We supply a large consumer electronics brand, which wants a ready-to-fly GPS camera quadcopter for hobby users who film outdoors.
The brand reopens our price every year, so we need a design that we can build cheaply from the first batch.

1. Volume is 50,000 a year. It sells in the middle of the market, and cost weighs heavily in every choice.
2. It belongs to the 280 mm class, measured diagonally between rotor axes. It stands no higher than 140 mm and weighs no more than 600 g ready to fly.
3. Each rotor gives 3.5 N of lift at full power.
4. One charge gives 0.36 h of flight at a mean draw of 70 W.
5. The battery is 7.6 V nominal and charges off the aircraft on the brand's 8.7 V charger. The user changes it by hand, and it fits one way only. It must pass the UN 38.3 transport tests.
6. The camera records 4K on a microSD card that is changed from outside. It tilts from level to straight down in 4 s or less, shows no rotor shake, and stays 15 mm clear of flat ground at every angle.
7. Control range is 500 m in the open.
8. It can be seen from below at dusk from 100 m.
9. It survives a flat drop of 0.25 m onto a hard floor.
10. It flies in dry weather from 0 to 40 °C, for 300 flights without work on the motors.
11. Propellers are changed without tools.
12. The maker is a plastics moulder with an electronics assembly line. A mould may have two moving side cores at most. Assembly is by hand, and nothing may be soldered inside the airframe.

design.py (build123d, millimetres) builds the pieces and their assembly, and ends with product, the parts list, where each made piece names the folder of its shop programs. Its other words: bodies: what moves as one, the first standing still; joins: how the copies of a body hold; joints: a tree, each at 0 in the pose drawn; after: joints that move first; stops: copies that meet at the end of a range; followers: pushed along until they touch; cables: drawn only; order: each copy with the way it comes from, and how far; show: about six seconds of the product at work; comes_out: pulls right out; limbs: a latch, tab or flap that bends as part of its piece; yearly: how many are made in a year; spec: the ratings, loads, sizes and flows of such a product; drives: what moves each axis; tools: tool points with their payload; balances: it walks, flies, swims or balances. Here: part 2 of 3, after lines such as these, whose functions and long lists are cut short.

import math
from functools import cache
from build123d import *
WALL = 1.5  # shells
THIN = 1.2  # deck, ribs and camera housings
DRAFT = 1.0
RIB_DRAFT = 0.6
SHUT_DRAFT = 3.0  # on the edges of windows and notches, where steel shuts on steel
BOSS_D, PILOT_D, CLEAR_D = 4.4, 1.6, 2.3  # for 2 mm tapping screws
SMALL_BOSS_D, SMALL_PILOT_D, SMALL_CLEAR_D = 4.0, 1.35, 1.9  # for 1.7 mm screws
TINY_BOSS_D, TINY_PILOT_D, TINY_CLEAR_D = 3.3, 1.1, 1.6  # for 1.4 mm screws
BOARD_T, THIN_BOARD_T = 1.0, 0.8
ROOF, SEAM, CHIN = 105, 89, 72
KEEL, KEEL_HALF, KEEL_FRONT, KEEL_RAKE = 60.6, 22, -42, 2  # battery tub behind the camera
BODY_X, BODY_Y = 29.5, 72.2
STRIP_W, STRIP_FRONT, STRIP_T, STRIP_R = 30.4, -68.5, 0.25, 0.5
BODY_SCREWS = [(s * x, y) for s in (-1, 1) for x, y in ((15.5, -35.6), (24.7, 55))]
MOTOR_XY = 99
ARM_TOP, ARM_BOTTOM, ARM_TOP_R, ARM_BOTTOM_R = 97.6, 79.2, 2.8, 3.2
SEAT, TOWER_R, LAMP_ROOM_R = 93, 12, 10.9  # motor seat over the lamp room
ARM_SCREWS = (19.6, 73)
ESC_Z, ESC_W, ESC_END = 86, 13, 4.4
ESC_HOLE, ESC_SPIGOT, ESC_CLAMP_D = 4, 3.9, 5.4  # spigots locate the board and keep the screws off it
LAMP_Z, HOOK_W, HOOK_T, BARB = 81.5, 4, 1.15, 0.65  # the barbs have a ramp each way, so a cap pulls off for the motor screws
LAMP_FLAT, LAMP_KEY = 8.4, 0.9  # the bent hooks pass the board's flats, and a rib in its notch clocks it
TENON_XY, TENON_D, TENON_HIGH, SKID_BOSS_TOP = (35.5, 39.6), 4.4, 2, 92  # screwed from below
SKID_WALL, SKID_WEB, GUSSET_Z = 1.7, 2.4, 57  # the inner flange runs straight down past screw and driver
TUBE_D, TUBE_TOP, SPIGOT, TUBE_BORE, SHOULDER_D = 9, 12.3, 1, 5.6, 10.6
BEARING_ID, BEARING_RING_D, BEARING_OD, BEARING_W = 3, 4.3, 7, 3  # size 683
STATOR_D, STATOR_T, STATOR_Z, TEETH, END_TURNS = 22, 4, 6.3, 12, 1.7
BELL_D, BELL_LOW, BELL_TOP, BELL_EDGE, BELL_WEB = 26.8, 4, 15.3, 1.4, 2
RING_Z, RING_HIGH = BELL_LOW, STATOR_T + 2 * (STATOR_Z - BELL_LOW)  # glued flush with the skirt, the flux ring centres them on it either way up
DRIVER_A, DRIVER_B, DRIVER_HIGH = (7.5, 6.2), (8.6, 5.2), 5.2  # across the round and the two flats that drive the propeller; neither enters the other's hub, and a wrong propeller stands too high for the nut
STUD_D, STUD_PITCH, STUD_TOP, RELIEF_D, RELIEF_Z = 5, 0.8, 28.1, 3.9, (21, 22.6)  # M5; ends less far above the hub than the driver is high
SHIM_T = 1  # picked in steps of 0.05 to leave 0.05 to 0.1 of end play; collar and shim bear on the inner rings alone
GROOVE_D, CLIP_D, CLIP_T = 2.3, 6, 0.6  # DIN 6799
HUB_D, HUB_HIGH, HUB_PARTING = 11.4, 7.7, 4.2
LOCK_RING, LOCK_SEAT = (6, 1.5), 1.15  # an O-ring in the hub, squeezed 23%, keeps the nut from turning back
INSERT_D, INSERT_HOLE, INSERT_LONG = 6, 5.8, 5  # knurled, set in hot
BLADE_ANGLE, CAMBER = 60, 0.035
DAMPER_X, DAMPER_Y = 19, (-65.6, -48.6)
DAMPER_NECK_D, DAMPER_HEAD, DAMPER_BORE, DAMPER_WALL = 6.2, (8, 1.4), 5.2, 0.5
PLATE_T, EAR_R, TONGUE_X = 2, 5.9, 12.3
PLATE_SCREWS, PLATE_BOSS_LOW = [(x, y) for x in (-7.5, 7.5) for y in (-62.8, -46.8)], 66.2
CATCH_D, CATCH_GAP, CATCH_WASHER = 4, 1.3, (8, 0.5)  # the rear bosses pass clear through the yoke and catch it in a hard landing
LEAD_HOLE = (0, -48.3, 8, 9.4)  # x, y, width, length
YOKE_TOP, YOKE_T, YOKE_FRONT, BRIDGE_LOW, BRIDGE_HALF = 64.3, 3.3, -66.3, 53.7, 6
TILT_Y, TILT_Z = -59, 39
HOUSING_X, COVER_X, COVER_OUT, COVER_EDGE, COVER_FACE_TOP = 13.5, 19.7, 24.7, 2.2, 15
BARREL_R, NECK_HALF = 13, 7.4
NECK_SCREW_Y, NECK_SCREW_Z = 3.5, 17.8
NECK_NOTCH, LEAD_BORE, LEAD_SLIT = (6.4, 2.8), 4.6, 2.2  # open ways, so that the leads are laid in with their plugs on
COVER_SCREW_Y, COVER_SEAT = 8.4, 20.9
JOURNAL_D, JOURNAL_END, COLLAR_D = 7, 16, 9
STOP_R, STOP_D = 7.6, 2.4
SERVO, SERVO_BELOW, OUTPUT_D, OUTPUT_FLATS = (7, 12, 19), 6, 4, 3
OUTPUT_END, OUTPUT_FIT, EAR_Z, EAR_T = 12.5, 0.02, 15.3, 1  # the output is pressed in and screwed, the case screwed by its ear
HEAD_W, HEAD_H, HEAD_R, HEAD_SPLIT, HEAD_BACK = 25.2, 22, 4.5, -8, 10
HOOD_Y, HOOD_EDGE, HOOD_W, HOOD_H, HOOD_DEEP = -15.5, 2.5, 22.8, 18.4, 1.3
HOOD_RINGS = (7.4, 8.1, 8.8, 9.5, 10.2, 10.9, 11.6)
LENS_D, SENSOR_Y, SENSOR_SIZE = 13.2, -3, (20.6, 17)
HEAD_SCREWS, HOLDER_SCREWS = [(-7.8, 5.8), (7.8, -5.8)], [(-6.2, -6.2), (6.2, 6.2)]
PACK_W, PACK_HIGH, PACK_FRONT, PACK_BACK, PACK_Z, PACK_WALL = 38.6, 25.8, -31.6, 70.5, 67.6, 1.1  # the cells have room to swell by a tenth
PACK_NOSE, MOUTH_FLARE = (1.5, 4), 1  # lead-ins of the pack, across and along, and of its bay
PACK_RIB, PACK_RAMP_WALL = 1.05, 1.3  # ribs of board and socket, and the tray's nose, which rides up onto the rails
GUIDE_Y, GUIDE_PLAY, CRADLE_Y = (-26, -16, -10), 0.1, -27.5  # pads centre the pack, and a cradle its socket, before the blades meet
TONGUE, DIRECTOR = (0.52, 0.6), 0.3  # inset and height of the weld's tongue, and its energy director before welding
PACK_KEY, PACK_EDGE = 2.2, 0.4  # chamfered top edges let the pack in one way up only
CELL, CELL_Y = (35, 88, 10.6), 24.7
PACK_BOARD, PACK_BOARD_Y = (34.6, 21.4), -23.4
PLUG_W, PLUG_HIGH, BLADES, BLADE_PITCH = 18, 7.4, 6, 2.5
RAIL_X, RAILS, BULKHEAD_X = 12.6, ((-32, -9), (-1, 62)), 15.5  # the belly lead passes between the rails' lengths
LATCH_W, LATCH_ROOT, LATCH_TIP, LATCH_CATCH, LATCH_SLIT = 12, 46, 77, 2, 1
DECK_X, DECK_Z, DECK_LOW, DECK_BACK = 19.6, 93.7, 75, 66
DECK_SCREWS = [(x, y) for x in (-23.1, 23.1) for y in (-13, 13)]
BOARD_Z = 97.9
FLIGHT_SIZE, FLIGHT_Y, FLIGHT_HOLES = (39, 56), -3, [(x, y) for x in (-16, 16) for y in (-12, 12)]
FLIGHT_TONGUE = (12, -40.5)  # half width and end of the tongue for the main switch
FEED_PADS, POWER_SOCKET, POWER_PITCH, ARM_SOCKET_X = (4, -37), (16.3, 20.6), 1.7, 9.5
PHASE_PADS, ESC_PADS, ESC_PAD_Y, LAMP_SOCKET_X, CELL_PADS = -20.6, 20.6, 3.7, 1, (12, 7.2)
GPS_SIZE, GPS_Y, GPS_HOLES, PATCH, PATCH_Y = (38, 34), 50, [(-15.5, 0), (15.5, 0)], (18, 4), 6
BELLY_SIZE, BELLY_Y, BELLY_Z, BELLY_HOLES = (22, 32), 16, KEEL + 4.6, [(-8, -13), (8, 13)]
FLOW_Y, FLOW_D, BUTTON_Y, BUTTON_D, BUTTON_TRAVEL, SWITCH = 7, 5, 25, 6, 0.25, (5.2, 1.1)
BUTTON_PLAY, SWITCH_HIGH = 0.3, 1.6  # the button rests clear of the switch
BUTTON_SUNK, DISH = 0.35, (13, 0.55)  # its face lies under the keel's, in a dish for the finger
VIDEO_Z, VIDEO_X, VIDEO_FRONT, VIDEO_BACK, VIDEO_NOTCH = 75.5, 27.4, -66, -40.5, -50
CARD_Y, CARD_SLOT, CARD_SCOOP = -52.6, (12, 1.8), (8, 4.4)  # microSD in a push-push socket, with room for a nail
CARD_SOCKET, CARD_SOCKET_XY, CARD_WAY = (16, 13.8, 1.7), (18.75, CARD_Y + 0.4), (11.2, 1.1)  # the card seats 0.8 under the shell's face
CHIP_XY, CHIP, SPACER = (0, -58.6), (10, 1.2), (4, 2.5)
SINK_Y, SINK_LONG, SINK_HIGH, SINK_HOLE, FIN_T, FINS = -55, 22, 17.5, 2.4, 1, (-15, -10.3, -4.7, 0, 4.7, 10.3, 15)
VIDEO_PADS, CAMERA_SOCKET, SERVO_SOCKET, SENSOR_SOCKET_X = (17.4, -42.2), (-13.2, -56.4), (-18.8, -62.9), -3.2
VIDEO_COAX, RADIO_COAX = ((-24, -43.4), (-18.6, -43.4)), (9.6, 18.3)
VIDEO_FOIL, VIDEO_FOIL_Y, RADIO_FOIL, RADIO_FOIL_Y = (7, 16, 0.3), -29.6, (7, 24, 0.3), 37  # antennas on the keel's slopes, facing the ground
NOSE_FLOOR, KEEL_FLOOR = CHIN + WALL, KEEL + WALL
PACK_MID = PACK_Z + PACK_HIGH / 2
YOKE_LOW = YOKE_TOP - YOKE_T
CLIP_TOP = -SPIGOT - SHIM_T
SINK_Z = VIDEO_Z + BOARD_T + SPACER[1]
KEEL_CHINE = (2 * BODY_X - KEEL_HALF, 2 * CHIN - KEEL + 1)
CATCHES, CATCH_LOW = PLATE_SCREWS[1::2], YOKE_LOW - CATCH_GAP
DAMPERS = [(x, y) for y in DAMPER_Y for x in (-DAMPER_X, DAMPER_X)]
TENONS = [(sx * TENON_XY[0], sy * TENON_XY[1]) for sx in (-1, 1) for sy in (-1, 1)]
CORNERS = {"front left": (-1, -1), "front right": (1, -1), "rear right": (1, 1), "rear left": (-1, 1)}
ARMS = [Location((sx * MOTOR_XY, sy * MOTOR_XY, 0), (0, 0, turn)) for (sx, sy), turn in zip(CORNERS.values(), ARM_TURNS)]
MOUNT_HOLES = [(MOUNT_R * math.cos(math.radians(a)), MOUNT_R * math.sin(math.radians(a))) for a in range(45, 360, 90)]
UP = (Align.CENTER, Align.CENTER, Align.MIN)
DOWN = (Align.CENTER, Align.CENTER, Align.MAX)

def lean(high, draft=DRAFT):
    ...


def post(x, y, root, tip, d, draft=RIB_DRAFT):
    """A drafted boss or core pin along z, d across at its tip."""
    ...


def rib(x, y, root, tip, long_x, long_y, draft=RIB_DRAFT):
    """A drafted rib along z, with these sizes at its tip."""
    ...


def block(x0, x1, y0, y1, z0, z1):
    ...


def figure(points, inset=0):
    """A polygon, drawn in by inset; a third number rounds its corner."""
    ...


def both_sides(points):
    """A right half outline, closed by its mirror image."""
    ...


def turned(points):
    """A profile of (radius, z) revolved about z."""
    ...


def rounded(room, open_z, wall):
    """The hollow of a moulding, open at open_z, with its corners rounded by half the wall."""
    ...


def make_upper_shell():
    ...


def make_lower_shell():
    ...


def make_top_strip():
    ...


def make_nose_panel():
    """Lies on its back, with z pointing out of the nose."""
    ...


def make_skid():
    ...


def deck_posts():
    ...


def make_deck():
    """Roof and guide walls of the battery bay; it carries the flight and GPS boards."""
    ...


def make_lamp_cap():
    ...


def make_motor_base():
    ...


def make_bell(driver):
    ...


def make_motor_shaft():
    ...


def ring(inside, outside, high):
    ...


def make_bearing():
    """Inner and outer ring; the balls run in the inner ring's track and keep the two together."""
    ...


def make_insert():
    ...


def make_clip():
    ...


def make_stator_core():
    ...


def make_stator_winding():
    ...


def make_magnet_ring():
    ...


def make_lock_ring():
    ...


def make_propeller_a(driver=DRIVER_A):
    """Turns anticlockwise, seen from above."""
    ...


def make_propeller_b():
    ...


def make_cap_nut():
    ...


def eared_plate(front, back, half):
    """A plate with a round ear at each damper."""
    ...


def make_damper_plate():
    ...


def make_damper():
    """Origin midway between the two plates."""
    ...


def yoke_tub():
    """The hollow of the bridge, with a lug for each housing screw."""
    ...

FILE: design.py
def yoke_bores():
    """Pilots in the bridge's right end."""
    across = Location((0, TILT_Y, TILT_Z + NECK_SCREW_Z), (0, 90, 0))
    return [across * post(0, s * NECK_SCREW_Y, HOUSING_X + 1, HOUSING_X - 4.4, SMALL_PILOT_D - 0.05) for s in (-1, 1)]


@cache
def make_yoke():
    catch = CATCH_D / 2 + CATCH_GAP
    with BuildSketch() as plan:
        add(eared_plate(YOKE_FRONT, DAMPER_Y[1] + 0.8, HOUSING_X + 2))
        with Locations((0, CATCHES[0][1])):
            SlotCenterToCenter(2 * CATCHES[1][0], 2 * (catch + THIN))
        with Locations((0, DAMPER_Y[1])):
            Rectangle(2 * DAMPER_X, EAR_R + 2)
    with BuildPart() as yoke:
        outline = plan.sketch
        extrude(Plane.XY.offset(YOKE_TOP - 3) * outline, amount=3)
        extrude(Plane.XY.offset(YOKE_LOW) * outline, amount=YOKE_T - 3)
        with BuildSketch(Plane.YZ):
            add(figure([(TILT_Y + s * BRIDGE_HALF, BRIDGE_LOW, 0.8) for s in (-1, 1)] + [(TILT_Y + s * (BRIDGE_HALF + lean(YOKE_LOW - BRIDGE_LOW)), YOKE_LOW) for s in (1, -1)]))
        extrude(amount=HOUSING_X, both=True)
        add(yoke_tub(), mode=Mode.SUBTRACT)
        add(yoke_bores() + [mirror(bore, about=Plane.YZ, mode=Mode.PRIVATE) for bore in yoke_bores()], mode=Mode.SUBTRACT)
        for x, y in DAMPERS:
            add([post(x, y, YOKE_LOW - 1, YOKE_TOP - PLATE_T, DAMPER_HEAD[0] + 0.5), post(x, y, YOKE_LOW, YOKE_TOP + 1, DAMPER_NECK_D)], mode=Mode.SUBTRACT)
        add([post(x, y, YOKE_TOP + 1, YOKE_LOW - 1, 2 * catch) for x, y in CATCHES], mode=Mode.SUBTRACT)
    return yoke.part


def housing_outline(z, inset, high=None):
    """A side housing at z along the tilt axis: a round barrel that runs up to the yoke. Its y is the product's z."""
    top, r = YOKE_LOW - TILT_Z - 0.05, BARREL_R - inset
    touch = math.atan2(top, NECK_HALF) - math.acos(BARREL_R / math.hypot(NECK_HALF, top))
    high = high or top - inset
    neck, side = (r - high * math.sin(touch)) / math.cos(touch), (r * math.cos(touch), r * math.sin(touch))
    with BuildSketch() as outline:
        with BuildLine():
            Polyline(side, (neck, high), (-neck, high), (-side[0], side[1]))
            ThreePointArc((-side[0], side[1]), (0, -r), side)
        make_face()
    return Plane.XY.offset(z) * outline.sketch


def housing_form(*levels):
    with BuildPart() as form:
        loft([housing_outline(*level) for level in levels], ruled=True)
    return form.part


def neck_notch():
    """The lead's way out through the housing's top; the cover closes it."""
    wide, deep = NECK_NOTCH
    return rib(0, YOKE_LOW - TILT_Z, COVER_X + 1, COVER_X - deep, wide, 4 * THIN, DRAFT)


@cache
def make_side_housing():
    floor, sweep = HOUSING_X + THIN, 47
    with BuildPart() as housing:
        add(housing_form((HOUSING_X, lean(COVER_X - HOUSING_X)), (COVER_X, 0)))
        add(rounded(housing_form((floor, THIN + lean(COVER_X - floor)), (COVER_X, THIN)), COVER_X, THIN), mode=Mode.SUBTRACT)
        # Bearing boss, screw bosses and the ribs of the servo's pocket
        add(post(0, 0, floor, JOURNAL_END + 0.2, JOURNAL_D + 2.6))
        add([post(s * COVER_SCREW_Y, 0, floor, COVER_SEAT, TINY_BOSS_D) for s in (-1, 1)])
        add([rib(s * (SERVO[1] / 2 + 0.55), 4.5, floor, COVER_X, 1, 11) for s in (-1, 1)])
        add(rib(0, SERVO[2] - SERVO_BELOW - 2, floor, JOURNAL_END + 0.2, SERVO[1] - 3, 1))
        add([post(s * COVER_SCREW_Y, 0, COVER_SEAT, floor, TINY_PILOT_D - 0.05) for s in (-1, 1)], mode=Mode.SUBTRACT)
        add(post(0, EAR_Z, floor, COVER_X, SMALL_BOSS_D))
        add([post(0, EAR_Z, COVER_X, floor, SMALL_PILOT_D - 0.05), neck_notch()], mode=Mode.SUBTRACT)
        with BuildSketch(Plane.XY.offset(HOUSING_X)):
            Circle(JOURNAL_D / 2 + 0.1)
            with Locations((-NECK_SCREW_Y, NECK_SCREW_Z), (NECK_SCREW_Y, NECK_SCREW_Z)):
                Circle(SMALL_CLEAR_D / 2)
            SlotArc(Edge.make_circle(STOP_R, start_angle=270 - sweep, end_angle=270 + sweep), STOP_D + 0.4)
        extrude(amount=JOURNAL_END + 0.2 - HOUSING_X, mode=Mode.SUBTRACT)
    return housing.part


def cover_hollow():
    with BuildPart() as room:
        add(housing_form((COVER_X, THIN), (COVER_OUT - COVER_EDGE - 0.9, THIN + 0.1), (COVER_OUT - THIN, COVER_EDGE + 0.5, COVER_FACE_TOP - 0.6)))
        for s in (-1, 1):  # screw bosses
            add([post(s * COVER_SCREW_Y, 0, COVER_OUT, COVER_SEAT, 4.5), rib(s * (COVER_SCREW_Y + 2), 0, COVER_OUT, COVER_SEAT, 4, 4.2)], mode=Mode.SUBTRACT)
    return room.part


def cover_wells():
    return [post(s * COVER_SCREW_Y, 0, COVER_OUT + 1, tip, d) for s in (-1, 1) for tip, d in ((COVER_SEAT + THIN, 2.9), (COVER_SEAT - 0.1, TINY_CLEAR_D))]


@cache
def make_side_cover():
    shoulder = COVER_OUT - COVER_EDGE
    with BuildPart() as cover:
        add(housing_form((COVER_X, 0), (shoulder, 0.1), (COVER_OUT, COVER_EDGE, COVER_FACE_TOP)))
        add(cover_hollow(), mode=Mode.SUBTRACT)
        chamfer(cover.faces().sort_by(Axis.Z)[0].outer_wire().edges(), 0.25)
        add(cover_wells(), mode=Mode.SUBTRACT)
    return cover.part


def head_section(y, inset, wide=HEAD_W, high=HEAD_H):
    """The camera head's section at y from the tilt axis; the head is built looking up z."""
    with BuildSketch(Plane.XY.offset(-y)) as section:
        RectangleRounded(wide - 2 * inset, high - 2 * inset, HEAD_R - inset)
    return section.sketch


def output_section(play):
    with BuildSketch() as section:
        Circle(OUTPUT_D / 2 + play)
        Rectangle(OUTPUT_D + 1, OUTPUT_FLATS + 2 * play, mode=Mode.INTERSECT)
    return section.sketch


@cache
def make_camera_front():
    rim, back = HOOD_Y + HOOD_EDGE, HOOD_Y + HOOD_DEEP + THIN + 0.2
    with BuildPart() as front:
        loft([head_section(HEAD_SPLIT, 0), head_section(rim, 0.1), head_section(HOOD_Y, 0, HOOD_W, HOOD_H)], ruled=True)
        loft([head_section(HEAD_SPLIT, THIN), head_section(back, THIN + 0.1)], ruled=True, mode=Mode.SUBTRACT)
        # The hood sinks toward the lens in ring steps
        with BuildPart(mode=Mode.SUBTRACT):
            for k, r in enumerate(HOOD_RINGS + (HOOD_W,)):
                with Locations((0, 0, -HOOD_Y)):
                    Cylinder(r, HOOD_DEEP * (1 - k / (len(HOOD_RINGS) + 1)), align=DOWN)
            loft([head_section(HOOD_Y, 0.55, HOOD_W, HOOD_H), head_section(HOOD_Y + HOOD_DEEP, 2, HOOD_W, HOOD_H)], ruled=True, mode=Mode.INTERSECT)
        add(post(0, 0, -HOOD_Y, -back - 0.1, LENS_D + 0.1), mode=Mode.SUBTRACT)
        for x, y in HEAD_SCREWS:
            add(post(x, y, -back + 0.1, -SENSOR_Y, TINY_BOSS_D))
            add(post(x, y, -SENSOR_Y, -SENSOR_Y + 6, TINY_PILOT_D - 0.08), mode=Mode.SUBTRACT)
    return front.part


def head_hollow(inset):
    with BuildPart() as form:
        loft([head_section(HEAD_SPLIT, inset), head_section(HEAD_BACK - inset, inset + lean(HEAD_BACK - HEAD_SPLIT))], ruled=True)
        fillet(form.edges().group_by(Axis.Z)[0], 3.8 - inset)
    return form.part


def head_wells():
    return [post(x, y, -HEAD_BACK - 1, -SENSOR_Y - THIN_BOARD_T - THIN, 3) for x, y in HEAD_SCREWS]


def trunnion_bores():
    """Left, the camera lead's bore, slit out to the rim; right, the socket for the servo's output and its screw."""
    inside = HEAD_W / 2 - THIN - 0.4
    with BuildPart() as way:
        with BuildSketch(Plane.YZ.offset(-inside)):
            Circle(LEAD_BORE / 2)
            Rectangle(LEAD_SLIT, -HEAD_SPLIT, align=(Align.CENTER, Align.MIN))
        extrude(amount=inside - JOURNAL_END - 1)
    with BuildPart() as socket:
        extrude(Plane.YZ.offset(OUTPUT_END) * output_section(-OUTPUT_FIT), amount=JOURNAL_END + 1 - OUTPUT_END)
        with Locations(Plane.YZ.offset(inside)):
            Cylinder(TINY_CLEAR_D / 2, OUTPUT_END - inside, align=UP)
    return [way.part, socket.part]


@cache
def make_camera_back():
    side, board = HEAD_W / 2 - 0.6, -SENSOR_Y - THIN_BOARD_T
    with BuildPart() as room:
        add(head_hollow(THIN))
        add([post(x, y, -HEAD_BACK, board, 5) for x, y in HEAD_SCREWS], mode=Mode.SUBTRACT)
        add([rib(x * 1.3, y * 1.3, -HEAD_BACK, board, 4.6, 3.6) for x, y in HEAD_SCREWS], mode=Mode.SUBTRACT)
    with BuildPart() as back:
        add(head_hollow(0))
        add(room.part, mode=Mode.SUBTRACT)
        for s in (-1, 1):  # trunnions and stop pins
            with Locations(Location((0, 0, 0), (0, s * 90, 0))):
                add(turned([(0, side), (COLLAR_D / 2, side), (COLLAR_D / 2, HOUSING_X - 0.15), (JOURNAL_D / 2, HOUSING_X - 0.15), (JOURNAL_D / 2, JOURNAL_END - 0.3), (JOURNAL_D / 2 - 0.3, JOURNAL_END), (0, JOURNAL_END)]))
                add(post(-s * STOP_R * math.sqrt(0.5), -STOP_R * math.sqrt(0.5), side, HOUSING_X + 1, STOP_D))
        add(trunnion_bores() + head_wells(), mode=Mode.SUBTRACT)
        add([post(x, y, board + 1, board - THIN - 0.1, TINY_CLEAR_D) for x, y in HEAD_SCREWS], mode=Mode.SUBTRACT)
    return back.part


def make_lens():
    front, foot = -HOOD_Y - HOOD_DEEP + 0.2, -SENSOR_Y
    with BuildPart() as lens:
        add(turned([(4.2, foot), (5.4, foot), (5.4, foot + 4), (4.6, foot + 4), (4.6, front - 4), (LENS_D / 2, front - 3), (LENS_D / 2, front, 0.3), (LENS_D / 2 - 0.8, front),
                    (3.6, front - 2.2), (2.4, front - 2.4), (2.4, front - 3.6), (0, front - 3.6), (0, foot + 2), (4.2, foot + 2)]))
        for x, y in HOLDER_SCREWS:
            with Locations((x, y, foot)):
                Cylinder(1.6, 4, align=UP)
            with Locations((x * 0.72, y * 0.72, foot)):
                Box(3.4, 2, 4, rotation=(0, 0, 45), align=UP)
            with Locations((x, y, foot)):
                Cylinder(TINY_PILOT_D / 2, 4, align=UP, mode=Mode.SUBTRACT)
    return lens.part


def make_lens_glass():
    seat = -HOOD_Y - HOOD_DEEP - 3.4
    with BuildPart() as glass:
        with Locations((0, 0, seat - 2.4)):
            Sphere(4.2)
        with Locations((0, 0, seat)):
            Cylinder(2.4, 3, align=UP, mode=Mode.INTERSECT)
    return glass.part


def make_servo_case():
    with BuildPart() as case:
        with BuildSketch(Plane.XY.offset(JOURNAL_END + 0.25)):
            with Locations((0, -SERVO_BELOW)):
                RectangleRounded(SERVO[1], SERVO[2], 1.5, align=(Align.CENTER, Align.MIN))
        extrude(amount=SERVO[0])
        with BuildSketch(Plane.XY.offset(COVER_X)):
            with Locations((0, EAR_Z - 2)):
                SlotCenterToCenter(4, SMALL_BOSS_D, rotation=90)
            with Locations((0, EAR_Z)):
                Circle(SMALL_CLEAR_D / 2, mode=Mode.SUBTRACT)
        extrude(amount=EAR_T)
        with Locations((0, 0, JOURNAL_END)):
            Cylinder(OUTPUT_D / 2 + 0.05, 3.25, align=UP, mode=Mode.SUBTRACT)
    return case.part


def make_servo_output():
    with BuildPart() as output:
        with Locations((0, 0, JOURNAL_END + 0.1)):
            Cylinder(OUTPUT_D / 2, 3.1, align=UP)
        extrude(Plane.XY.offset(JOURNAL_END + 0.1) * Rot(0, 0, 90) * output_section(0), amount=OUTPUT_END - JOURNAL_END - 0.1)
        chamfer(output.edges().group_by(Axis.Z)[0], 0.3)
        with Locations((0, 0, OUTPUT_END)):
            Cylinder(TINY_PILOT_D / 2, 5.4, align=UP, mode=Mode.SUBTRACT)
    return output.part


# ---- Battery; z is 0 at the weld between tray and lid

def pack_form(inset, root, tip):
    half, (across, along) = PACK_W / 2, PACK_NOSE
    plan = both_sides([(half - across, PACK_FRONT, 2), (half, PACK_FRONT + along, 4), (half, PACK_BACK, 2)])
    with BuildPart() as form:
        loft([Plane.XY.offset(z) * figure(plan, inset + lean(z, RIB_DRAFT)) for z in (root, tip)], ruled=True)
    return form.part


def pack_key(inset):
    """All that lies under the pack's two chamfers, and between the ramps of its nose."""
    corner, (across, along) = PACK_W / 2 + PACK_HIGH / 2 - PACK_KEY, PACK_NOSE
    nose = [(PACK_FRONT - along, PACK_HIGH / 2 - 2 * across), (PACK_FRONT + 2 * along, PACK_HIGH / 2 + across), (2 * BODY_Y, PACK_HIGH)]
    with BuildPart() as keep:
        extrude(Plane.XZ * figure(both_sides([(corner + PACK_HIGH, -PACK_HIGH), (corner - PACK_HIGH, PACK_HIGH)]), inset), amount=2 * BODY_Y, both=True)
        extrude(Plane.YZ * figure(nose + [(y, -z) for y, z in reversed(nose)], inset), amount=PACK_W, both=True, mode=Mode.INTERSECT)
    return keep.part


def pack_mouth():
    with BuildPart() as mouth:
        add([rib(0, PACK_FRONT, 0, s * (PLUG_HIGH / 2 + 0.8), PLUG_W + 0.6, 2 * PACK_WALL + 1, SHUT_DRAFT) for s in (-1, 1)])
    return mouth.part


def pack_half(side):
    deep = side * (PACK_HIGH / 2 - PACK_WALL)
    with BuildPart() as room:
        add(rounded(pack_form(PACK_WALL, 0, deep) & pack_key(PACK_WALL if side > 0 else PACK_RAMP_WALL), 0, PACK_WALL))
        for y in (PACK_BOARD_Y - 0.7, PACK_BOARD_Y + BOARD_T + 0.7):
            add([rib(s * (PACK_W / 2 - 1.6), y, deep + side, side * 2, 2.8, PACK_RIB) for s in (-1, 1)], mode=Mode.SUBTRACT)
        add(rib(0, CRADLE_Y, deep + side, 0, PLUG_W + 5, PACK_RIB) - rib(0, CRADLE_Y, 0, side * (PLUG_HIGH / 2 + 0.05), PLUG_W + 0.05, 3), mode=Mode.SUBTRACT)
    with BuildPart() as half:
        add(pack_form(0, 0, side * PACK_HIGH / 2))
        fillet(half.edges().group_by(Axis.Z)[0 if side < 0 else -1], PACK_EDGE)
        add(pack_key(0), mode=Mode.INTERSECT)
        add(room.part, mode=Mode.SUBTRACT)
    return half.part


def pack_tongue(inset):
    with BuildPart() as tongue:
        add(pack_form(inset, 0, TONGUE[1]))
        add(pack_form(PACK_WALL, 0, TONGUE[1]), mode=Mode.SUBTRACT)
    return tongue.part


def tray_blank():
    """The tray as moulded: its tongue has side play, and carries the energy director whose melt fills that play."""
    inset, high = TONGUE[0] + 0.1, TONGUE[1]
    plan = lambda z, less: pack_form(less, z, z + 1).faces().sort_by(Axis.Z)[0]
    crest = (inset + PACK_WALL) / 2
    with BuildPart() as director:
        loft([plan(high, crest - 0.19), plan(high + DIRECTOR, crest - 0.02)], ruled=True)
        loft([plan(high, crest + 0.19), plan(high + DIRECTOR, crest + 0.02)], ruled=True, mode=Mode.SUBTRACT)
    with BuildPart() as tray:
        add([pack_half(-1), pack_tongue(inset), director.part])
        add(pack_mouth(), mode=Mode.SUBTRACT)
    return tray.part


@cache
def make_battery_tray():
    """As welded."""
    with BuildPart() as tray:
        add([pack_half(-1), pack_tongue(TONGUE[0])])
        add(pack_mouth(), mode=Mode.SUBTRACT)
    return tray.part


@cache
def make_battery_lid():
    with BuildPart() as lid:
        add(pack_half(1))
        add([pack_form(TONGUE[0], 0, TONGUE[1]), pack_mouth()], mode=Mode.SUBTRACT)
        add([block(-11, 11, PACK_BACK - 0.3, LATCH_TIP, 0, WALL), block(-11, 11, LATCH_TIP - 1.3, LATCH_TIP, 0, 2.8)])
    return lid.part


def make_cell():
    with BuildPart() as cell:
        Box(*CELL, align=UP)
        fillet(cell.edges().filter_by(Axis.Y), 1.5)
    return cell.part


def blade_row(*sections):
    """One body for each way, through sections of y, thickness and height."""
    with BuildPart() as blade:
        for y, thick, high in sections:
            with BuildSketch(Plane.XZ.offset(-y)):
                Rectangle(thick, high)
        loft(ruled=True)
    return [Pos((k - (BLADES - 1) / 2) * BLADE_PITCH, 0) * blade.part for k in range(BLADES)]


def make_blade_plug():
    with BuildPart() as plug:
        add(block(-PLUG_W / 2, PLUG_W / 2, PACK_FRONT - 5, PACK_FRONT + 1, -PLUG_HIGH / 2, PLUG_HIGH / 2))
        add([block(s * (PLUG_W / 2 - 1.5), s * PLUG_W, PACK_FRONT - 1.65, PACK_FRONT - 0.05, -PLUG_HIGH, PLUG_HIGH) for s in (-1, 1)], mode=Mode.SUBTRACT)
        add(blade_row((PACK_FRONT - 7, 0.6, 4.4), (PACK_FRONT + 5.7, 0.6, 4.4), (PACK_FRONT + 6.5, 0.2, 3.2)))
    return plug.part


def make_blade_socket():
    face = PACK_FRONT + PACK_WALL + 0.2
    with BuildPart() as socket:
        add(block(-PLUG_W / 2, PLUG_W / 2, face, PACK_BOARD_Y, -PLUG_HIGH / 2, PLUG_HIGH / 2))
        add(blade_row((face, 2, 6), (face + 1, 0.8, 4.8), (PACK_FRONT + 7, 0.8, 4.8)), mode=Mode.SUBTRACT)
        add([Pos(0.4, 0) * contact for contact in blade_row((PACK_FRONT + 3, 0.2, 3), (PACK_FRONT + 5, 0.2, 3))])
    return socket.part


# ---- Boards, bare, and what stands on them

def board(outline, holes, d, thick=BOARD_T):
    with BuildPart() as bare:
        with BuildSketch():
            add(outline)
            if holes:
                with Locations(*holes):
                    Circle(d / 2, mode=Mode.SUBTRACT)
        extrude(amount=thick)
    return bare.part


def oblong(wide, long, r=1.5):
    return figure(both_sides([(wide / 2, -long / 2, r), (wide / 2, long / 2, r)]))


def make_flight_board():
    (half, tip), side, end = FLIGHT_TONGUE, FLIGHT_SIZE[0] / 2, FLIGHT_SIZE[1] / 2
    return board(figure(both_sides([(half, tip, 1.5), (half, -end, 1), (side, -end, 1.5), (side, end, 1.5)])), FLIGHT_HOLES, SMALL_CLEAR_D)


def make_gps_board():
    return board(oblong(*GPS_SIZE), GPS_HOLES, SMALL_CLEAR_D)


def make_belly_board():
    """Fitted parts downward, turned over about y."""
    return board(oblong(*BELLY_SIZE), [(-x, y) for x, y in BELLY_HOLES], TINY_CLEAR_D, THIN_BOARD_T)


def make_speed_controller():
    half = (ARM_SCREWS[1] - ARM_SCREWS[0]) / 2
    return board(oblong(2 * (half + ESC_END), ESC_W), [(-half, 0), (half, 0)], ESC_HOLE)


def make_lamp_board():
    """Fitted lamps downward; its two flats pass the cap's hooks."""
    with BuildSketch() as outline:
        Circle(LAMP_ROOM_R - 0.4)
        Rectangle(2 * LAMP_ROOM_R, 2 * LAMP_FLAT, mode=Mode.INTERSECT)
        with Locations((-LAMP_ROOM_R, 0)):
            SlotOverall(3.8, LAMP_KEY + 0.3, mode=Mode.SUBTRACT)
    return board(outline.sketch, [], 0, THIN_BOARD_T)


def make_video_board():
    half = LEAD_HOLE[2] / 2
    edge = [(VIDEO_X - 4.6, VIDEO_FRONT, 1), (VIDEO_X, VIDEO_FRONT + 5.8, 1), (VIDEO_X, VIDEO_BACK, 1), (half, VIDEO_BACK, 1), (half, VIDEO_NOTCH, 1)]
    return board(figure(both_sides(edge)), PLATE_SCREWS, CLEAR_D - 0.1)


def make_sensor_board():
    return board(oblong(*SENSOR_SIZE, 2), HEAD_SCREWS + HOLDER_SCREWS, TINY_CLEAR_D, THIN_BOARD_T)


def make_battery_board():
    return board(oblong(*PACK_BOARD, 1), [], 0)


def slab(wide, long, high):
    with BuildPart() as part:
        Box(wide, long, high, align=UP)
    return part.part


def make_card_socket():
    """Its mouth faces +x."""
    with BuildPart() as socket:
        Box(*CARD_SOCKET, align=UP)
        with Locations((2.5, CARD_Y - CARD_SOCKET_XY[1], CARD_SLOT[1] / 2)):
            Box(CARD_SOCKET[0], *CARD_WAY, mode=Mode.SUBTRACT)
    return socket.part


def sink_profile():
    with BuildSketch() as profile:
        Rectangle(FINS[-1] - FINS[0] + FIN_T, WALL, align=(Align.CENTER, Align.MIN))
        with Locations(*[(x, 0) for x in FINS]):
            Rectangle(FIN_T, SINK_HIGH, align=(Align.CENTER, Align.MIN))
    return profile.sketch


def make_heat_sink():
    """Stands on four spacers, on the mount's screws, and takes the processor's heat through a soft pad."""
    with BuildPart() as sink:
        extrude(Plane.XZ * sink_profile(), amount=SINK_LONG / 2, both=True)
        with Locations(*[(x, y - SINK_Y) for x, y in PLATE_SCREWS]):
            Cylinder(SINK_HOLE / 2, WALL, align=UP, mode=Mode.SUBTRACT)
    return sink.part


def make_flow_sensor():
    """Hangs under the belly board and looks through the keel."""
    with BuildPart() as sensor:
        Box(6, 6, 2.3, align=DOWN)
        Cylinder(FLOW_D / 2, BELLY_Z - KEEL - 0.3, align=DOWN)
    return sensor.part


def make_switch_case():
    with BuildPart() as case:
        Box(SWITCH[0], SWITCH[0], SWITCH[1], align=DOWN)
        with Locations((0, 0, -0.4)):
            Cylinder(1.05, 1, align=DOWN, mode=Mode.SUBTRACT)
    return case.part


def make_switch_plunger():
    with BuildPart() as plunger:
        with Locations((0, 0, -0.4 - BUTTON_TRAVEL)):
            Cylinder(1, SWITCH_HIGH - 0.4 - BUTTON_TRAVEL, align=DOWN)
    return plunger.part

def make_power_button():
    """z is 0 under its flange."""
    top, face = BELLY_Z - SWITCH_HIGH - BUTTON_PLAY - KEEL_FLOOR, BUTTON_SUNK - WALL
    return turned([(0, face), (BUTTON_D / 2 - 0.05, face, 0.4), (BUTTON_D / 2, 0), (BUTTON_D / 2 + 1.2, 0), (BUTTON_D / 2 + 1.2, 1), (1.2, 1), (1.1, top), (0, top)])


def make_screw(d, long, head_d, head_high, point):
    """A pan head screw with a cross recess; point is the length of a tapping screw's cone."""
    tip = [(0, -long), (d / 10, -long), (d / 2, point - long)] if point else [(0, -long), (d * 0.38, -long), (d / 2, d * 0.12 - long)]
    with BuildPart() as screw:
        add(turned(tip + [(d / 2, 0), (head_d / 2, 0), (head_d / 2, head_high / 2), (head_d / 3, head_high), (0, head_high)]))
        with Locations((0, 0, head_high)):
            for turn in (0, 90):
                Box(d, d / 4, head_high * 0.55, rotation=(0, 0, turn), align=DOWN, mode=Mode.SUBTRACT)
    return screw.part


def tapping_screw(d, long):
    return make_screw(d, long, 1.9 * d, 0.83 * d, 0.8 * d)


def washer_screw(d, long):
    """A tapping screw with a washer in one with its head."""
    with BuildPart() as screw:
        add(tapping_screw(d, long))
        Cylinder(CATCH_WASHER[0] / 2, CATCH_WASHER[1], align=UP)
    return screw.part


# ---- Where the pieces stand

def at(x=0, y=0, z=0, rx=0, ry=0, rz=0):
    return Location((x, y, z), (rx, ry, rz))


def on_slope(side, y, up):
    """On the inside of the keel's slope, so far up from its lower edge."""
    angle = math.degrees(math.atan2(KEEL_CHINE[1] - KEEL, KEEL_CHINE[0] - KEEL_HALF))
    return at(side * KEEL_HALF, y, KEEL, ry=-side * angle) * at(side * up, 0, WALL)


FLIP = at(ry=180)
VIDEO_FOILS, RADIO_FOIL_AT = [on_slope(s, VIDEO_FOIL_Y, 5.5) for s in (-1, 1)], on_slope(1, RADIO_FOIL_Y, 9)
OUTPUT_SCREW_X = HEAD_W / 2 - THIN - lean(HEAD_SPLIT) - 0.02
MOTORS = [arm * at(z=SEAT) for arm in ARMS]
BLADE_TURNS = (-BLADE_ANGLE, BLADE_ANGLE, -BLADE_ANGLE, BLADE_ANGLE)
ROTORS = [at(sx * MOTOR_XY, sy * MOTOR_XY, SEAT, rz=turn) for (sx, sy), turn in zip(CORNERS.values(), BLADE_TURNS)]
HEAD = at(0, TILT_Y, TILT_Z, rx=90)
SIDES = [Location(Plane((0, TILT_Y, TILT_Z), (0, s, 0), (s, 0, 0))) for s in (-1, 1)]
PACK = at(z=PACK_MID)
NUT_Z = BELL_TOP + HUB_HIGH
BEARING_Z = (-SPIGOT, TUBE_TOP - BEARING_W)

if __name__ == "__main__":
    skid, lamp_cap, damper, cell = make_skid(), make_lamp_cap(), make_damper(), make_cell()
    base, core, winding, magnets, shaft = make_motor_base(), make_stator_core(), make_stator_winding(), make_magnet_ring(), make_motor_shaft()
    bell_a, bell_b = make_bell(DRIVER_A), make_bell(DRIVER_B)
    inner, outer = make_bearing()
    clip, shim, insert, lock_ring = make_clip(), ring(BEARING_ID + 0.05, BEARING_RING_D, SHIM_T), make_insert(), make_lock_ring()
    spacer, catch_screw = ring(CLEAR_D - 0.1, *SPACER), washer_screw(2, 6)
    propeller_a, propeller_b, nut = make_propeller_a(), make_propeller_b(), make_cap_nut()
    esc, lamp_board, housing, cover, antenna = make_speed_controller(), make_lamp_board(), make_side_housing(), make_side_cover(), slab(*VIDEO_FOIL)
    m2x4, t2x8, t2x14 = make_screw(2, 4, 4, 1.6, 0), tapping_screw(2, 8), tapping_screw(2, 14)
    t17x5, t14x4, t14x6 = tapping_screw(1.7, 5), tapping_screw(1.4, 4), tapping_screw(1.4, 6)
    assembly = Compound(children=[
        at() * make_lower_shell(),  # Lower shell-1
        at() * make_upper_shell(),  # Upper shell-1
        at() * make_deck(),  # Deck-1
        at(0, STRIP_FRONT, ROOF) * make_top_strip(),  # Top strip-1
        at(0, -BODY_Y + 0.1, 0, rx=90) * make_nose_panel(),  # Nose panel-1
        *[at(rz=turn) * skid for turn in (180, 0)],  # Skid
        *[arm * lamp_cap for arm in ARMS],  # Lamp cap
        *[arm * at(z=LAMP_Z + THIN_BOARD_T, rx=180) * lamp_board for arm in ARMS],  # Lamp board
        *[arm * at(sum(ARM_SCREWS) / 2, 0, ESC_Z) * esc for arm in ARMS],  # Speed controller
        *[motor * base for motor in MOTORS],  # Motor base
        *[motor * at(z=STATOR_Z) * core for motor in MOTORS],  # Stator core
        *[motor * at(z=STATOR_Z) * winding for motor in MOTORS],  # Stator winding
        *[motor * at(z=z) * outer for motor in MOTORS for z in BEARING_Z],  # Bearing outer ring
        *[motor * at(z=z) * inner for motor in MOTORS for z in BEARING_Z],  # Bearing inner ring
        *[rotor * shaft for rotor in ROTORS],  # Motor shaft
        *[rotor * at(z=CLIP_TOP) * shim for rotor in ROTORS],  # Shim
        *[rotor * at(z=CLIP_TOP - CLIP_T) * clip for rotor in ROTORS],  # Shaft clip
        *[rotor * at(z=RING_Z) * magnets for rotor in ROTORS],  # Magnet ring
        *[rotor * bell_a for rotor in ROTORS[::2]],  # Bell A
        *[rotor * bell_b for rotor in ROTORS[1::2]],  # Bell B
        *[rotor * at(z=BELL_TOP) * propeller_a for rotor in ROTORS[::2]],  # Propeller A
        *[rotor * at(z=BELL_TOP) * propeller_b for rotor in ROTORS[1::2]],  # Propeller B
        *[rotor * at(z=NUT_Z - LOCK_SEAT / 2) * lock_ring for rotor in ROTORS],  # Lock ring
        *[rotor * at(z=NUT_Z) * nut for rotor in ROTORS],  # Cap nut
        *[rotor * at(z=NUT_Z, rx=180) * insert for rotor in ROTORS[::2]],  # Nut insert A
        *[rotor * at(z=NUT_Z, rx=180) * insert for rotor in ROTORS[1::2]],  # Nut insert B
        at() * make_damper_plate(),  # Damper plate-1
        *[at(x, y, (CHIN - PLATE_T + YOKE_TOP) / 2) * damper for x, y in DAMPERS],  # Damper
        at() * make_yoke(),  # Yoke-1
        *[side * housing for side in SIDES],  # Side housing
        *[side * cover for side in SIDES],  # Side cover
        SIDES[1] * make_servo_case(),  # Servo case-1
        SIDES[1] * make_servo_output(),  # Servo output-1
        HEAD * make_camera_front(),  # Camera front-1
        HEAD * make_camera_back(),  # Camera back-1
        HEAD * make_lens(),  # Lens-1
        HEAD * make_lens_glass(),  # Lens glass-1
        HEAD * at(z=-SENSOR_Y - THIN_BOARD_T) * make_sensor_board(),  # Sensor board-1
        PACK * make_battery_tray(),  # Battery tray-1
        PACK * make_battery_lid(),  # Battery lid-1
        *[at(0, CELL_Y, PACK_Z + PACK_WALL + k * CELL[2]) * cell for k in (0, 1)],  # Cell
        PACK * at(0, PACK_BOARD_Y + BOARD_T, rx=90) * make_battery_board(),  # Battery board-1
        PACK * make_blade_socket(),  # Blade socket-1
        PACK * make_blade_plug(),  # Blade plug-1
        at(0, FLIGHT_Y, BOARD_Z) * make_flight_board(),  # Flight board-1
        at(0, GPS_Y, BOARD_Z) * make_gps_board(),  # GPS board-1
        at(0, GPS_Y + PATCH_Y, BOARD_Z + BOARD_T) * slab(PATCH[0], *PATCH),  # GPS patch-1
        at(z=VIDEO_Z) * make_video_board(),  # Video board-1
        at(*CARD_SOCKET_XY, VIDEO_Z + BOARD_T) * make_card_socket(),  # Card socket-1
        at(*CHIP_XY, VIDEO_Z + BOARD_T) * slab(CHIP[0], *CHIP),  # Video processor-1
        at(*CHIP_XY, VIDEO_Z + BOARD_T + CHIP[1]) * slab(CHIP[0], CHIP[0], SPACER[1] - CHIP[1]),  # Thermal pad-1
        *[at(x, y, VIDEO_Z + BOARD_T) * spacer for x, y in PLATE_SCREWS],  # Sink spacer
        at(0, SINK_Y, SINK_Z) * make_heat_sink(),  # Heat sink-1
        *[place * antenna for place in VIDEO_FOILS],  # Antenna
        RADIO_FOIL_AT * slab(*RADIO_FOIL),  # Radio antenna-1
        at(0, BELLY_Y, BELLY_Z + THIN_BOARD_T) * FLIP * make_belly_board(),  # Belly board-1
        at(0, FLOW_Y, BELLY_Z) * make_flow_sensor(),  # Flow sensor-1
        at(0, BUTTON_Y, BELLY_Z) * make_switch_case(),  # Switch case-1
        at(0, BUTTON_Y, BELLY_Z) * make_switch_plunger(),  # Switch plunger-1
        at(0, BUTTON_Y, KEEL_FLOOR) * make_power_button(),  # Power button-1
        *[motor * at(x, y, -WALL) * FLIP * m2x4 for motor in MOTORS for x, y in MOUNT_HOLES],  # Motor screw
        *[arm * at(u, 0, ESC_Z - WALL) * FLIP * t2x8 for arm in ARMS for u in ARM_SCREWS],  # Arm screw
        *[at(x, y, SEAM - WALL) * FLIP * t2x8 for x, y in BODY_SCREWS],  # Body screw
        *[at(x, y, ARM_BOTTOM - SKID_WALL) * FLIP * t2x14 for x, y in TENONS],  # Skid screw
        *[at(x, y, DECK_LOW + WALL) * t2x8 for x, y in DECK_SCREWS],  # Deck screw
        *[at(x, y, SINK_Z + WALL) * t2x14 for x, y in PLATE_SCREWS],  # Mount screw
        *[at(x, y, CATCH_LOW) * FLIP * catch_screw for x, y in CATCHES],  # Catch screw
        SIDES[1] * at(0, EAR_Z, COVER_X + EAR_T) * t17x5,  # Servo screw-1
        SIDES[1] * at(z=OUTPUT_SCREW_X) * FLIP * t14x6,  # Output screw-1
        *[at(x, y, BOARD_Z + BOARD_T) * t17x5 for x, y in deck_posts()],  # Board screw
        *[at(x, BELLY_Y + y, BELLY_Z + THIN_BOARD_T) * t14x4 for x, y in BELLY_HOLES],  # Belly screw
        *[side * at(s * NECK_SCREW_Y, NECK_SCREW_Z, HOUSING_X + THIN) * t17x5 for side in SIDES for s in (-1, 1)],  # Housing screw
        *[side * at(s * COVER_SCREW_Y, 0, COVER_SEAT + THIN) * t14x6 for side in SIDES for s in (-1, 1)],  # Cover screw
        *[HEAD * at(x, y, -SENSOR_Y - THIN_BOARD_T - THIN) * FLIP * t14x6 for x, y in HEAD_SCREWS],  # Head screw
        *[HEAD * at(x, y, -SENSOR_Y - THIN_BOARD_T) * FLIP * t14x4 for x, y in HOLDER_SCREWS],  # Lens screw
    ])

GREY, DARK, BLACK = "#4b4c4f plastic", "#2e2f31 plastic", "#151516 plastic"


def made(folder, material, finish):
    return {"folder": folder, "material": material, "finish": finish}


def bought(name, material, finish, grams):
    return {"bought": name, "material": material, "finish": finish, "grams": grams}


def copies(name, *numbers):
    return [f"{name}-{n}" for n in numbers]


def series(name, count):
    return copies(name, *range(1, count + 1))


STATOR = "wound stator 2204, 12 teeth, 1620 rpm/V, 7.6 V 8 A"
LENS = "lens 2.8 mm f/2.0 in its holder"
SERVO_NAME = "flat micro servo 5 V, 300:1, with potentiometer"
SWITCH_NAME = "tactile switch 5.2 x 5.2, 12 V 50 mA"
PIECES = {
    "Lower shell": made("lower_shell", "PC-ABS", GREY),
    "Upper shell": made("upper_shell", "PC-ABS", GREY),
    "Deck": made("deck", "ABS", BLACK),
    "Top strip": made("top_strip", "PC", DARK),
    "Nose panel": made("nose_panel", "PC", "#050506 plastic"),
    "Skid": made("skid", "PA6", DARK),
    "Lamp cap": made("lamp_cap", "PC", "clear"),
    "Propeller A": made("propeller_a", "PA6-GF30", DARK),
    "Propeller B": made("propeller_b", "PA6-GF30", DARK),
    "Cap nut": made("cap_nut", "PA6-GF30", "#3a3a40 plastic"),
    "Bell A": made("bell_a", "aluminium 6061-T6", "aluminium"),
    "Bell B": made("bell_b", "aluminium 6061-T6", "aluminium"),
    "Motor base": made("motor_base", "aluminium A380", "aluminium"),
    "Motor shaft": made("motor_shaft", "stainless steel 420", "stainless steel"),
    "Damper plate": made("damper_plate", "ABS", DARK),
    "Damper": made("damper", "silicone", "black rubber"),
    "Yoke": made("yoke", "ABS", DARK),
    "Side housing": made("side_housing", "ABS", DARK),
    "Side cover": made("side_cover", "ABS", DARK),
    "Camera front": made("camera_front", "ABS", "#3c3d40 plastic"),
    "Camera back": made("camera_back", "ABS", DARK),
    "Battery tray": {**made("battery_tray", "PC-ABS V0", GREY), "set": True},
    "Battery lid": made("battery_lid", "PC-ABS V0", GREY),
    "Power button": made("power_button", "ABS", BLACK),
    "Heat sink": made("heat_sink", "aluminium 6063-T6", "black anodised aluminium"),
    **{name: made(name.lower().replace(" ", "_"), "FR4", "green plastic") for name in
       ("Flight board", "Speed controller", "Lamp board", "GPS board", "Belly board", "Video board", "Sensor board", "Battery board")},
    "Stator core": bought(STATOR, "electrical steel", "steel", 5.5),
    "Stator winding": bought(STATOR, "copper", "copper", 4),
    "Magnet ring": bought("rotor ring 2204, 14 magnets N42SH in a steel flux ring", "steel", "nickel", 4.8),
    "Bearing outer ring": {"bought": "BEARING 683"},
    "Bearing inner ring": {"bought": "BEARING 683"},
    "Shim": bought("shim ring 3 x 4.3 x 1", "brass", "brass", 0.06),
    "Shaft clip": {"bought": "DIN6799 2.3"},
    "Lock ring": {"bought": "ORING 6x1.5"},
    "Nut insert A": {"bought": "INSERT M5x5"},
    "Nut insert B": {**bought("brass heat-set insert M5 x 5, left-hand", "brass", "brass", 0.36),
                     "threads": [{"male": False, "d": STUD_D, "pitch": STUD_PITCH, "from": [0, 0, 0], "to": [0, 0, -INSERT_LONG]}]},
    "Servo case": bought(SERVO_NAME, "acetal", BLACK, 3.4),
    "Servo output": bought(SERVO_NAME, "acetal", "white plastic", 0.2),
    "Lens": bought(LENS, "PC", BLACK, 2.6),
    "Lens glass": bought(LENS, "glass", "#301018 plastic", 0.2),
    "Cell": bought("lithium polymer pouch cell 103588, 3.8 V 3400 mAh 15C", "aluminium", "aluminium", 71),
    "Blade socket": bought("battery blade socket, 6 ways at 2.5 mm, 16 A a way", "PA6", BLACK, 2),
    "Blade plug": bought("battery blade plug, 6 ways at 2.5 mm, 16 A a way", "PA6", BLACK, 2.5),
    "GPS patch": bought("ceramic GNSS patch antenna 18 x 18 x 4", "ceramic", "#d8c3a0 plastic", 5.5),
    "Video processor": bought("4K camera processor with memory, 10 x 10, 1.2 W", "epoxy", BLACK, 0.3),
    "Card socket": bought("push-push microSD socket DM3AT", "stainless steel", "nickel", 0.5),
    "Thermal pad": bought("gap filler pad 10 x 10 x 1.5, 5 W/mK, tacky, squeezed to 1.3", "silicone", "#8fb4d8 plastic", 0.4),
    "Sink spacer": bought("solder-on spacer 2.2 x 4 x 2.5, tinned", "brass", "nickel", 0.2),
    "Antenna": bought("5 GHz foil antenna 16 x 7, self-adhesive, with U.FL lead", "PET", BLACK, 0.3),
    "Radio antenna": bought("2.4 GHz foil antenna 24 x 7, self-adhesive, with U.FL lead", "PET", BLACK, 0.3),
    "Flow sensor": bought("optical flow sensor PMW3901 with lens, 3.3 V", "PC", BLACK, 0.4),
    "Switch case": bought(SWITCH_NAME, "PA6", "steel", 0.1),
    "Switch plunger": bought(SWITCH_NAME, "brass", "brass", 0.02),
    "Motor screw": {"bought": "ISO7045 M2x4"},  # with a locking patch on the thread
    "Catch screw": {**bought("washer-head tapping screw 2 x 6, washer 8", "steel", "zinc steel", 0.4),
                    "threads": [{"male": True, "d": 2, "pitch": -0.6, "from": [0, 0, 0], "to": [0, 0, -6]}]},
    **{f"{name} screw": {"bought": f"TAPPING {size}"} for name, size in (
        ("Arm", "2x8"), ("Body", "2x8"), ("Skid", "2x14"), ("Deck", "2x8"), ("Mount", "2x14"), ("Board", "1.7x5"), ("Belly", "1.4x4"),
        ("Housing", "1.7x5"), ("Cover", "1.4x6"), ("Head", "1.4x6"), ("Lens", "1.4x4"), ("Servo", "1.7x5"), ("Output", "1.4x6"))},
}


def lead(d, colours, *points):
    """Cores side by side through points, one for each colour; a point that isn't on the frame begins with its body's name."""
    bodies = [p[0] if isinstance(p[0], str) else "frame" for p in points]
    spots = [Vector(*tuple(p)[-3:]) for p in points]
    steps = [(b - a).normalized() for a, b in zip(spots, spots[1:])]
    ways = [(a + b).normalized() for a, b in zip(steps[:1] + steps, steps + steps[-1:])]
    sides = [Vector(0, 0, 1).cross(ways[0] + Vector(0.01, 0, 0))]
    for way in ways:
        sides.append((sides[-1] - way * sides[-1].dot(way)).normalized())
    colours = colours.split()
    return [{"d": d, "finish": f"{colour} rubber",
             "through": [[body, [round(v, 2) for v in spot + side * (d + 0.15) * (k - (len(colours) - 1) / 2)], [round(v, 3) for v in way]] for body, spot, side, way in zip(bodies, spots, sides[1:], ways)]}
            for k, colour in enumerate(colours)]


def arm_leads(arm, sx, sy):
    """Power wires, signal pair and lamp pair from the flight board out along an arm, and the motor's three phases."""
    def way(*points):
        return [tuple((arm * at(*p)).position) for p in points]

    mid, top, deck, inner = sum(ARM_SCREWS) / 2, ESC_Z + BOARD_T, BOARD_Z + BOARD_T, sx * sy
    leads = []
    for s, colour in ((1, "red"), (-1, "black")):
        pin_y, lane = FLIGHT_Y + sy * POWER_SOCKET[1] + s * sx * POWER_PITCH, s * 4.6
        leads += lead(1.1, f"{colour} {colour}", *way((mid + ESC_PADS, s * ESC_PAD_Y, top), (68.4, s * 4.2, 90), (73, lane, 91.6), (84, s * 4, SKID_BOSS_TOP + 1), (93, s * 2.6, SKID_BOSS_TOP + 1)),
                      (sx * (23.6 + 1.2 * s * inner), sy * 30, 93.4 + 1.2 * s * inner), (sx * 22.8, pin_y + sy * 3, 97), (sx * 21.2, pin_y + sy * 0.5, deck + 0.4), (sx * (POWER_SOCKET[0] + 2), pin_y, deck + 0.9))
    edge = FLIGHT_Y + sy * (FLIGHT_SIZE[1] / 2 - 1)
    for shift, tail in ((1, way((82, -2.4, 94.4), (73, -4.2, 93.8), (mid + ESC_PADS + 0.6, -2.2, top + 4), (mid + ESC_PADS - 0.5, 0, top))),
                        (-1, way((82, 2.4, 94.6), (73, 4.2, 94), (50, 4.8, 93.6), (27, 5, 90.4), (19.6, 4.5, 89.2), (14.4, 1.8, 89.2), (11, 0.4, 89.2), (8.6, 0, 86), (LAMP_SOCKET_X + 4, 0, LAMP_Z + 2.3)))):
        x = ARM_SOCKET_X + shift
        bend = [(sx * x, edge - 4, deck + 1.4), (sx * (x + 3.4), -40 + shift, 100.2), (sx * 21, -40 + shift, 96.4)] if sy < 0 else [(sx * (x + 1.5), edge + 4.4 - shift, deck + 1.4), (sx * 17.6, 30.6 - shift, 101.6), (sx * 23.4, 35 - shift, 99)]
        leads += lead(0.6, "white black" if shift > 0 else "red yellow", (sx * x, edge, deck + 1.4), *bend, *way((93, -shift * 1.2, 94.6)), *tail)
    for v, lane, z, colour in ((ESC_PAD_Y, 3.8, 93, "red"), (0, -3.7, 94.4, "black"), (-ESC_PAD_Y, -4, 92.4, "blue")):
        leads += lead(1.1, colour, *way((mid + PHASE_PADS, v, top), (24.4, (v + lane) / 2, 90.6), (19.6, lane, z), (14.6, lane * 0.5, z + 0.6), (11, v * 0.36, 95.2), (9.4, v * 0.36, SEAT + STATOR_Z - END_TURNS)))
    return leads


def body_leads():
    deck, video, pack_y, cell_y = BOARD_Z + BOARD_T, VIDEO_Z + BOARD_T, PACK_BOARD_Y + BOARD_T, CELL_Y - CELL[1] / 2
    socket, side, ribbon, under = deck + 1.4, FLIGHT_SIZE[0] / 2 - 2, "red black white", BELLY_Z - 1.4
    left, right, radio = (tuple((place * at(z=VIDEO_FOIL[2] + 0.4)).position) for place in (*VIDEO_FOILS, RADIO_FOIL_AT))
    between, gap = sum(DAMPER_Y) / 2, (YOKE_TOP + CHIN - PLATE_T) / 2

    def up_the_mount(s):
        """From a side housing's notch, between the dampers, through the chin, and out behind the heat sink."""
        return [(s * 18.3, between, YOKE_LOW - 1), (s * 17.6, between, YOKE_TOP), (s * 13.6, between, gap), (s * 7.5, between + 2, gap), (s * 3, -51.4, gap + 1), (s * 1.8, -47.6, CHIN), (s * 1.8, -44.6, video)]

    leads = []
    for s, colour in ((-1, "red"), (1, "black")):
        leads += lead(2.4, colour, (s * 2 * BLADE_PITCH, PACK_FRONT - 6.6, PACK_MID + 2.2), (s * 4.5, -39.2, 91), (s * FEED_PADS[0], FLIGHT_Y + FEED_PADS[1], BOARD_Z))
        leads += lead(2.4, colour, *[("battery", s * CELL_PADS[0], y, PACK_MID + s * CELL_PADS[1]) for y in (pack_y, cell_y)])
    return leads + [
        *lead(0.8, "white", ("battery", -BLADE_PITCH / 2, pack_y, PACK_MID - 8.6), ("battery", -BLADE_PITCH / 2, cell_y, PACK_MID - 6)),
        *lead(0.8, "grey", (*VIDEO_COAX[0], video + 1.6), (-24.4, -39, video + 2), (-25, -34, 79), (-24.6, -31, 74), (-24, -34, 69), left),
        *lead(0.8, "grey", (*VIDEO_COAX[1], video + 1.6), (-14.6, -42.6, 79), (-10, -42.6, 86), (0, -42.6, 89), (12, -42.6, 87), (22, -41, 84), (25, -34, 79), (24.6, -31, 74), (24, -34, 69), right),
        *lead(0.8, "grey", (RADIO_COAX[0], FLIGHT_Y + RADIO_COAX[1], deck + 1.6), (13, 12.6, 101.8), (19, 11, 101), (22.6, 11, 96), (23.2, 14, 88), (23.6, 22, 84), (24.6, 27, 76), (24.6, 31, 71), radio),
        *lead(0.7, ribbon, (0, FLIGHT_Y + FLIGHT_SIZE[1] / 2 - 1, socket), (0, 29, socket + 0.6), (0, GPS_Y - GPS_SIZE[1] / 2 + 1, socket)),
        *lead(0.7, ribbon, (-side, FLIGHT_Y, socket), (-21.4, FLIGHT_Y, 98.6), (-23, FLIGHT_Y, 92), (-23, FLIGHT_Y, 76), (-20.4, FLIGHT_Y, under + 3.6), (-16.4, FLIGHT_Y - 1, under),
              (-RAIL_X, FLIGHT_Y - 2, under), (-5, FLIGHT_Y - 1.4, under), (1, BELLY_Y - BELLY_SIZE[1] / 2 + 1.6, BELLY_Z)),
        *lead(0.7, ribbon, (side, FLIGHT_Y, socket), (21.2, FLIGHT_Y - 1, 98.4), (23, FLIGHT_Y - 5, 92), (23.2, -20, 86), (23, -32, 82), (20, -40.4, 81), (*VIDEO_PADS, video)),
        *lead(1.1, "black grey", ("camera", SENSOR_SOCKET_X - 1.4, TILT_Y - 1.2, TILT_Z), ("camera", -11, TILT_Y - 0.3, TILT_Z), ("camera", -JOURNAL_END, TILT_Y, TILT_Z),
              (-19.8, TILT_Y, TILT_Z + 1.6), (-21.4, TILT_Y + 0.6, TILT_Z + 5.6), (-20.2, TILT_Y + 3, TILT_Z + 11.4), (-18.6, TILT_Y + 3.7, TILT_Z + 16.6), *up_the_mount(-1),
              (-5, -41.8, 80.4), (-11, -41.6, 82.4), (-18.4, -43.4, 83.6), (-22.6, -49, 83), (-21.6, -54.6, 79.6), (-17.6, CAMERA_SOCKET[1], video + 1.2), (CAMERA_SOCKET[0] - 1.4, CAMERA_SOCKET[1], video + 1)),
        *lead(0.6, "brown red orange", (18.3, TILT_Y + 4.2, TILT_Z + SERVO[2] - SERVO_BELOW), (18.3, TILT_Y + 3.8, TILT_Z + 17), *up_the_mount(1),
              (0, -42, 81.4), (-7, -42, 84), (-16, -42, 88), (-21, -49, 89), (-20.6, -58, 88), (*SERVO_SOCKET, video + 6.3)),
    ]


def put(names, way, travel, **more):
    return {"put": names, "from": list(way), "travel": travel, **more}


ABOVE, BELOW, AHEAD, BEHIND, LEFT, RIGHT = (0, 0, 1), (0, 0, -1), (0, -1, 0), (0, 1, 0), (-1, 0, 0), (1, 0, 0)
SHAFT_THREAD = [{"male": True, "d": STUD_D, "pitch": STUD_PITCH, "from": [0, 0, STUD_TOP], "to": [0, 0, RELIEF_Z[1]]}]
PIECES["Bell A"]["threads"] = PIECES["Bell B"]["threads"] = SHAFT_THREAD  # that of bell B and insert B is left-handed
BODIES, JOINS, JOINTS, DRIVES, MOTOR_GROUPS = {"frame": ["Lower shell-1"]}, [], [], [], []
for n, (corner, (sx, sy)) in enumerate(CORNERS.items(), 1):
    hand, rotor = f"{'BA'[n % 2]}-{(n + 1) // 2}", f"{corner} rotor"
    inners, outers = (copies(name, 2 * n - 1, 2 * n) for name in ("Bearing inner ring", "Bearing outer ring"))
    BODIES[rotor] = [f"{name}-{n}" for name in ("Motor shaft", "Shim", "Shaft clip", "Magnet ring", "Lock ring", "Cap nut")] + [f"{name} {hand}" for name in ("Bell", "Propeller", "Nut insert")] + inners
    JOINS += [[f"Stator core-{n}", f"Motor base-{n}", "glue"], [f"Magnet ring-{n}", f"Bell {hand}", "glue"], [f"Motor shaft-{n}", f"Bell {hand}", "press"],
              [f"Nut insert {hand}", f"Cap nut-{n}", "press"], [f"Lamp cap-{n}", "Lower shell-1", "snap"], [f"Shaft clip-{n}", f"Motor shaft-{n}", "snap"],
              [f"Damper-{n}", "Damper plate-1", "snap"], [f"Damper-{n}", "Yoke-1", "snap"]]
    JOINS += [[name, f"Motor base-{n}", "press"] for name in outers]  # light, with retaining compound
    JOINTS.append({"name": rotor, "type": "hinge", "on": "frame", "moves": rotor, "at": [sx * MOTOR_XY, sy * MOTOR_XY, SEAT], "axis": [0, 0, 1]})
    # 5.9 mN m/A: 4.2 A rated, 7.6 A peak; 12,300 rpm unloaded. Hover takes about 0.015 N m at 6,100 rpm
    DRIVES.append({"joint": rotor, "by": [f"Stator core-{n}", f"Magnet ring-{n}"], "rated": 0.025, "peak": 0.045, "speed": 73800, "brake": False})
    clip_way = (ROTORS[n - 1] * at(-1)).position - ROTORS[n - 1].position
    MOTOR_GROUPS += [
        {"group": f"bell {n}", "steps": [{"put": [f"Bell {hand}"]}, put([f"Motor shaft-{n}"], BELOW, 25), put([f"Magnet ring-{n}"], BELOW, 20)]},  # then balanced with putty in its skirt
        {"group": f"motor {n}", "steps": [{"put": [f"Motor base-{n}"]}, put([outers[0], inners[0]], BELOW, 8), put([outers[1], inners[1]], ABOVE, 8),
                                          put([f"Stator core-{n}", f"Stator winding-{n}"], ABOVE, 14), put([f"@bell {n}"], ABOVE, 20), put([f"Shim-{n}"], BELOW, 6), put([f"Shaft clip-{n}"], clip_way, 18)]},
        {"group": f"nut {n}", "steps": [{"put": [f"Cap nut-{n}"]}, put([f"Nut insert {hand}"], BELOW, 8)]}]
BODIES["camera"] = ["Camera back-1", "Camera front-1", "Lens-1", "Lens glass-1", "Sensor board-1", "Servo output-1", "Output screw-1"] + series("Head screw", 2) + series("Lens screw", 2)
BODIES["battery"] = ["Battery tray-1", "Battery lid-1", "Battery board-1", "Blade socket-1"] + series("Cell", 2)
BODIES["button"], BODIES["plunger"] = ["Power button-1"], ["Switch plunger-1"]
FOILS = series("Antenna", 2) + ["Radio antenna-1"]
SPIN = [(f"{corner} rotor", sx * sy) for corner, (sx, sy) in CORNERS.items()]

product = {
    "name": "GPS camera quadcopter",
    "yearly": 50000,
    "pieces": PIECES,
    "bodies": BODIES,
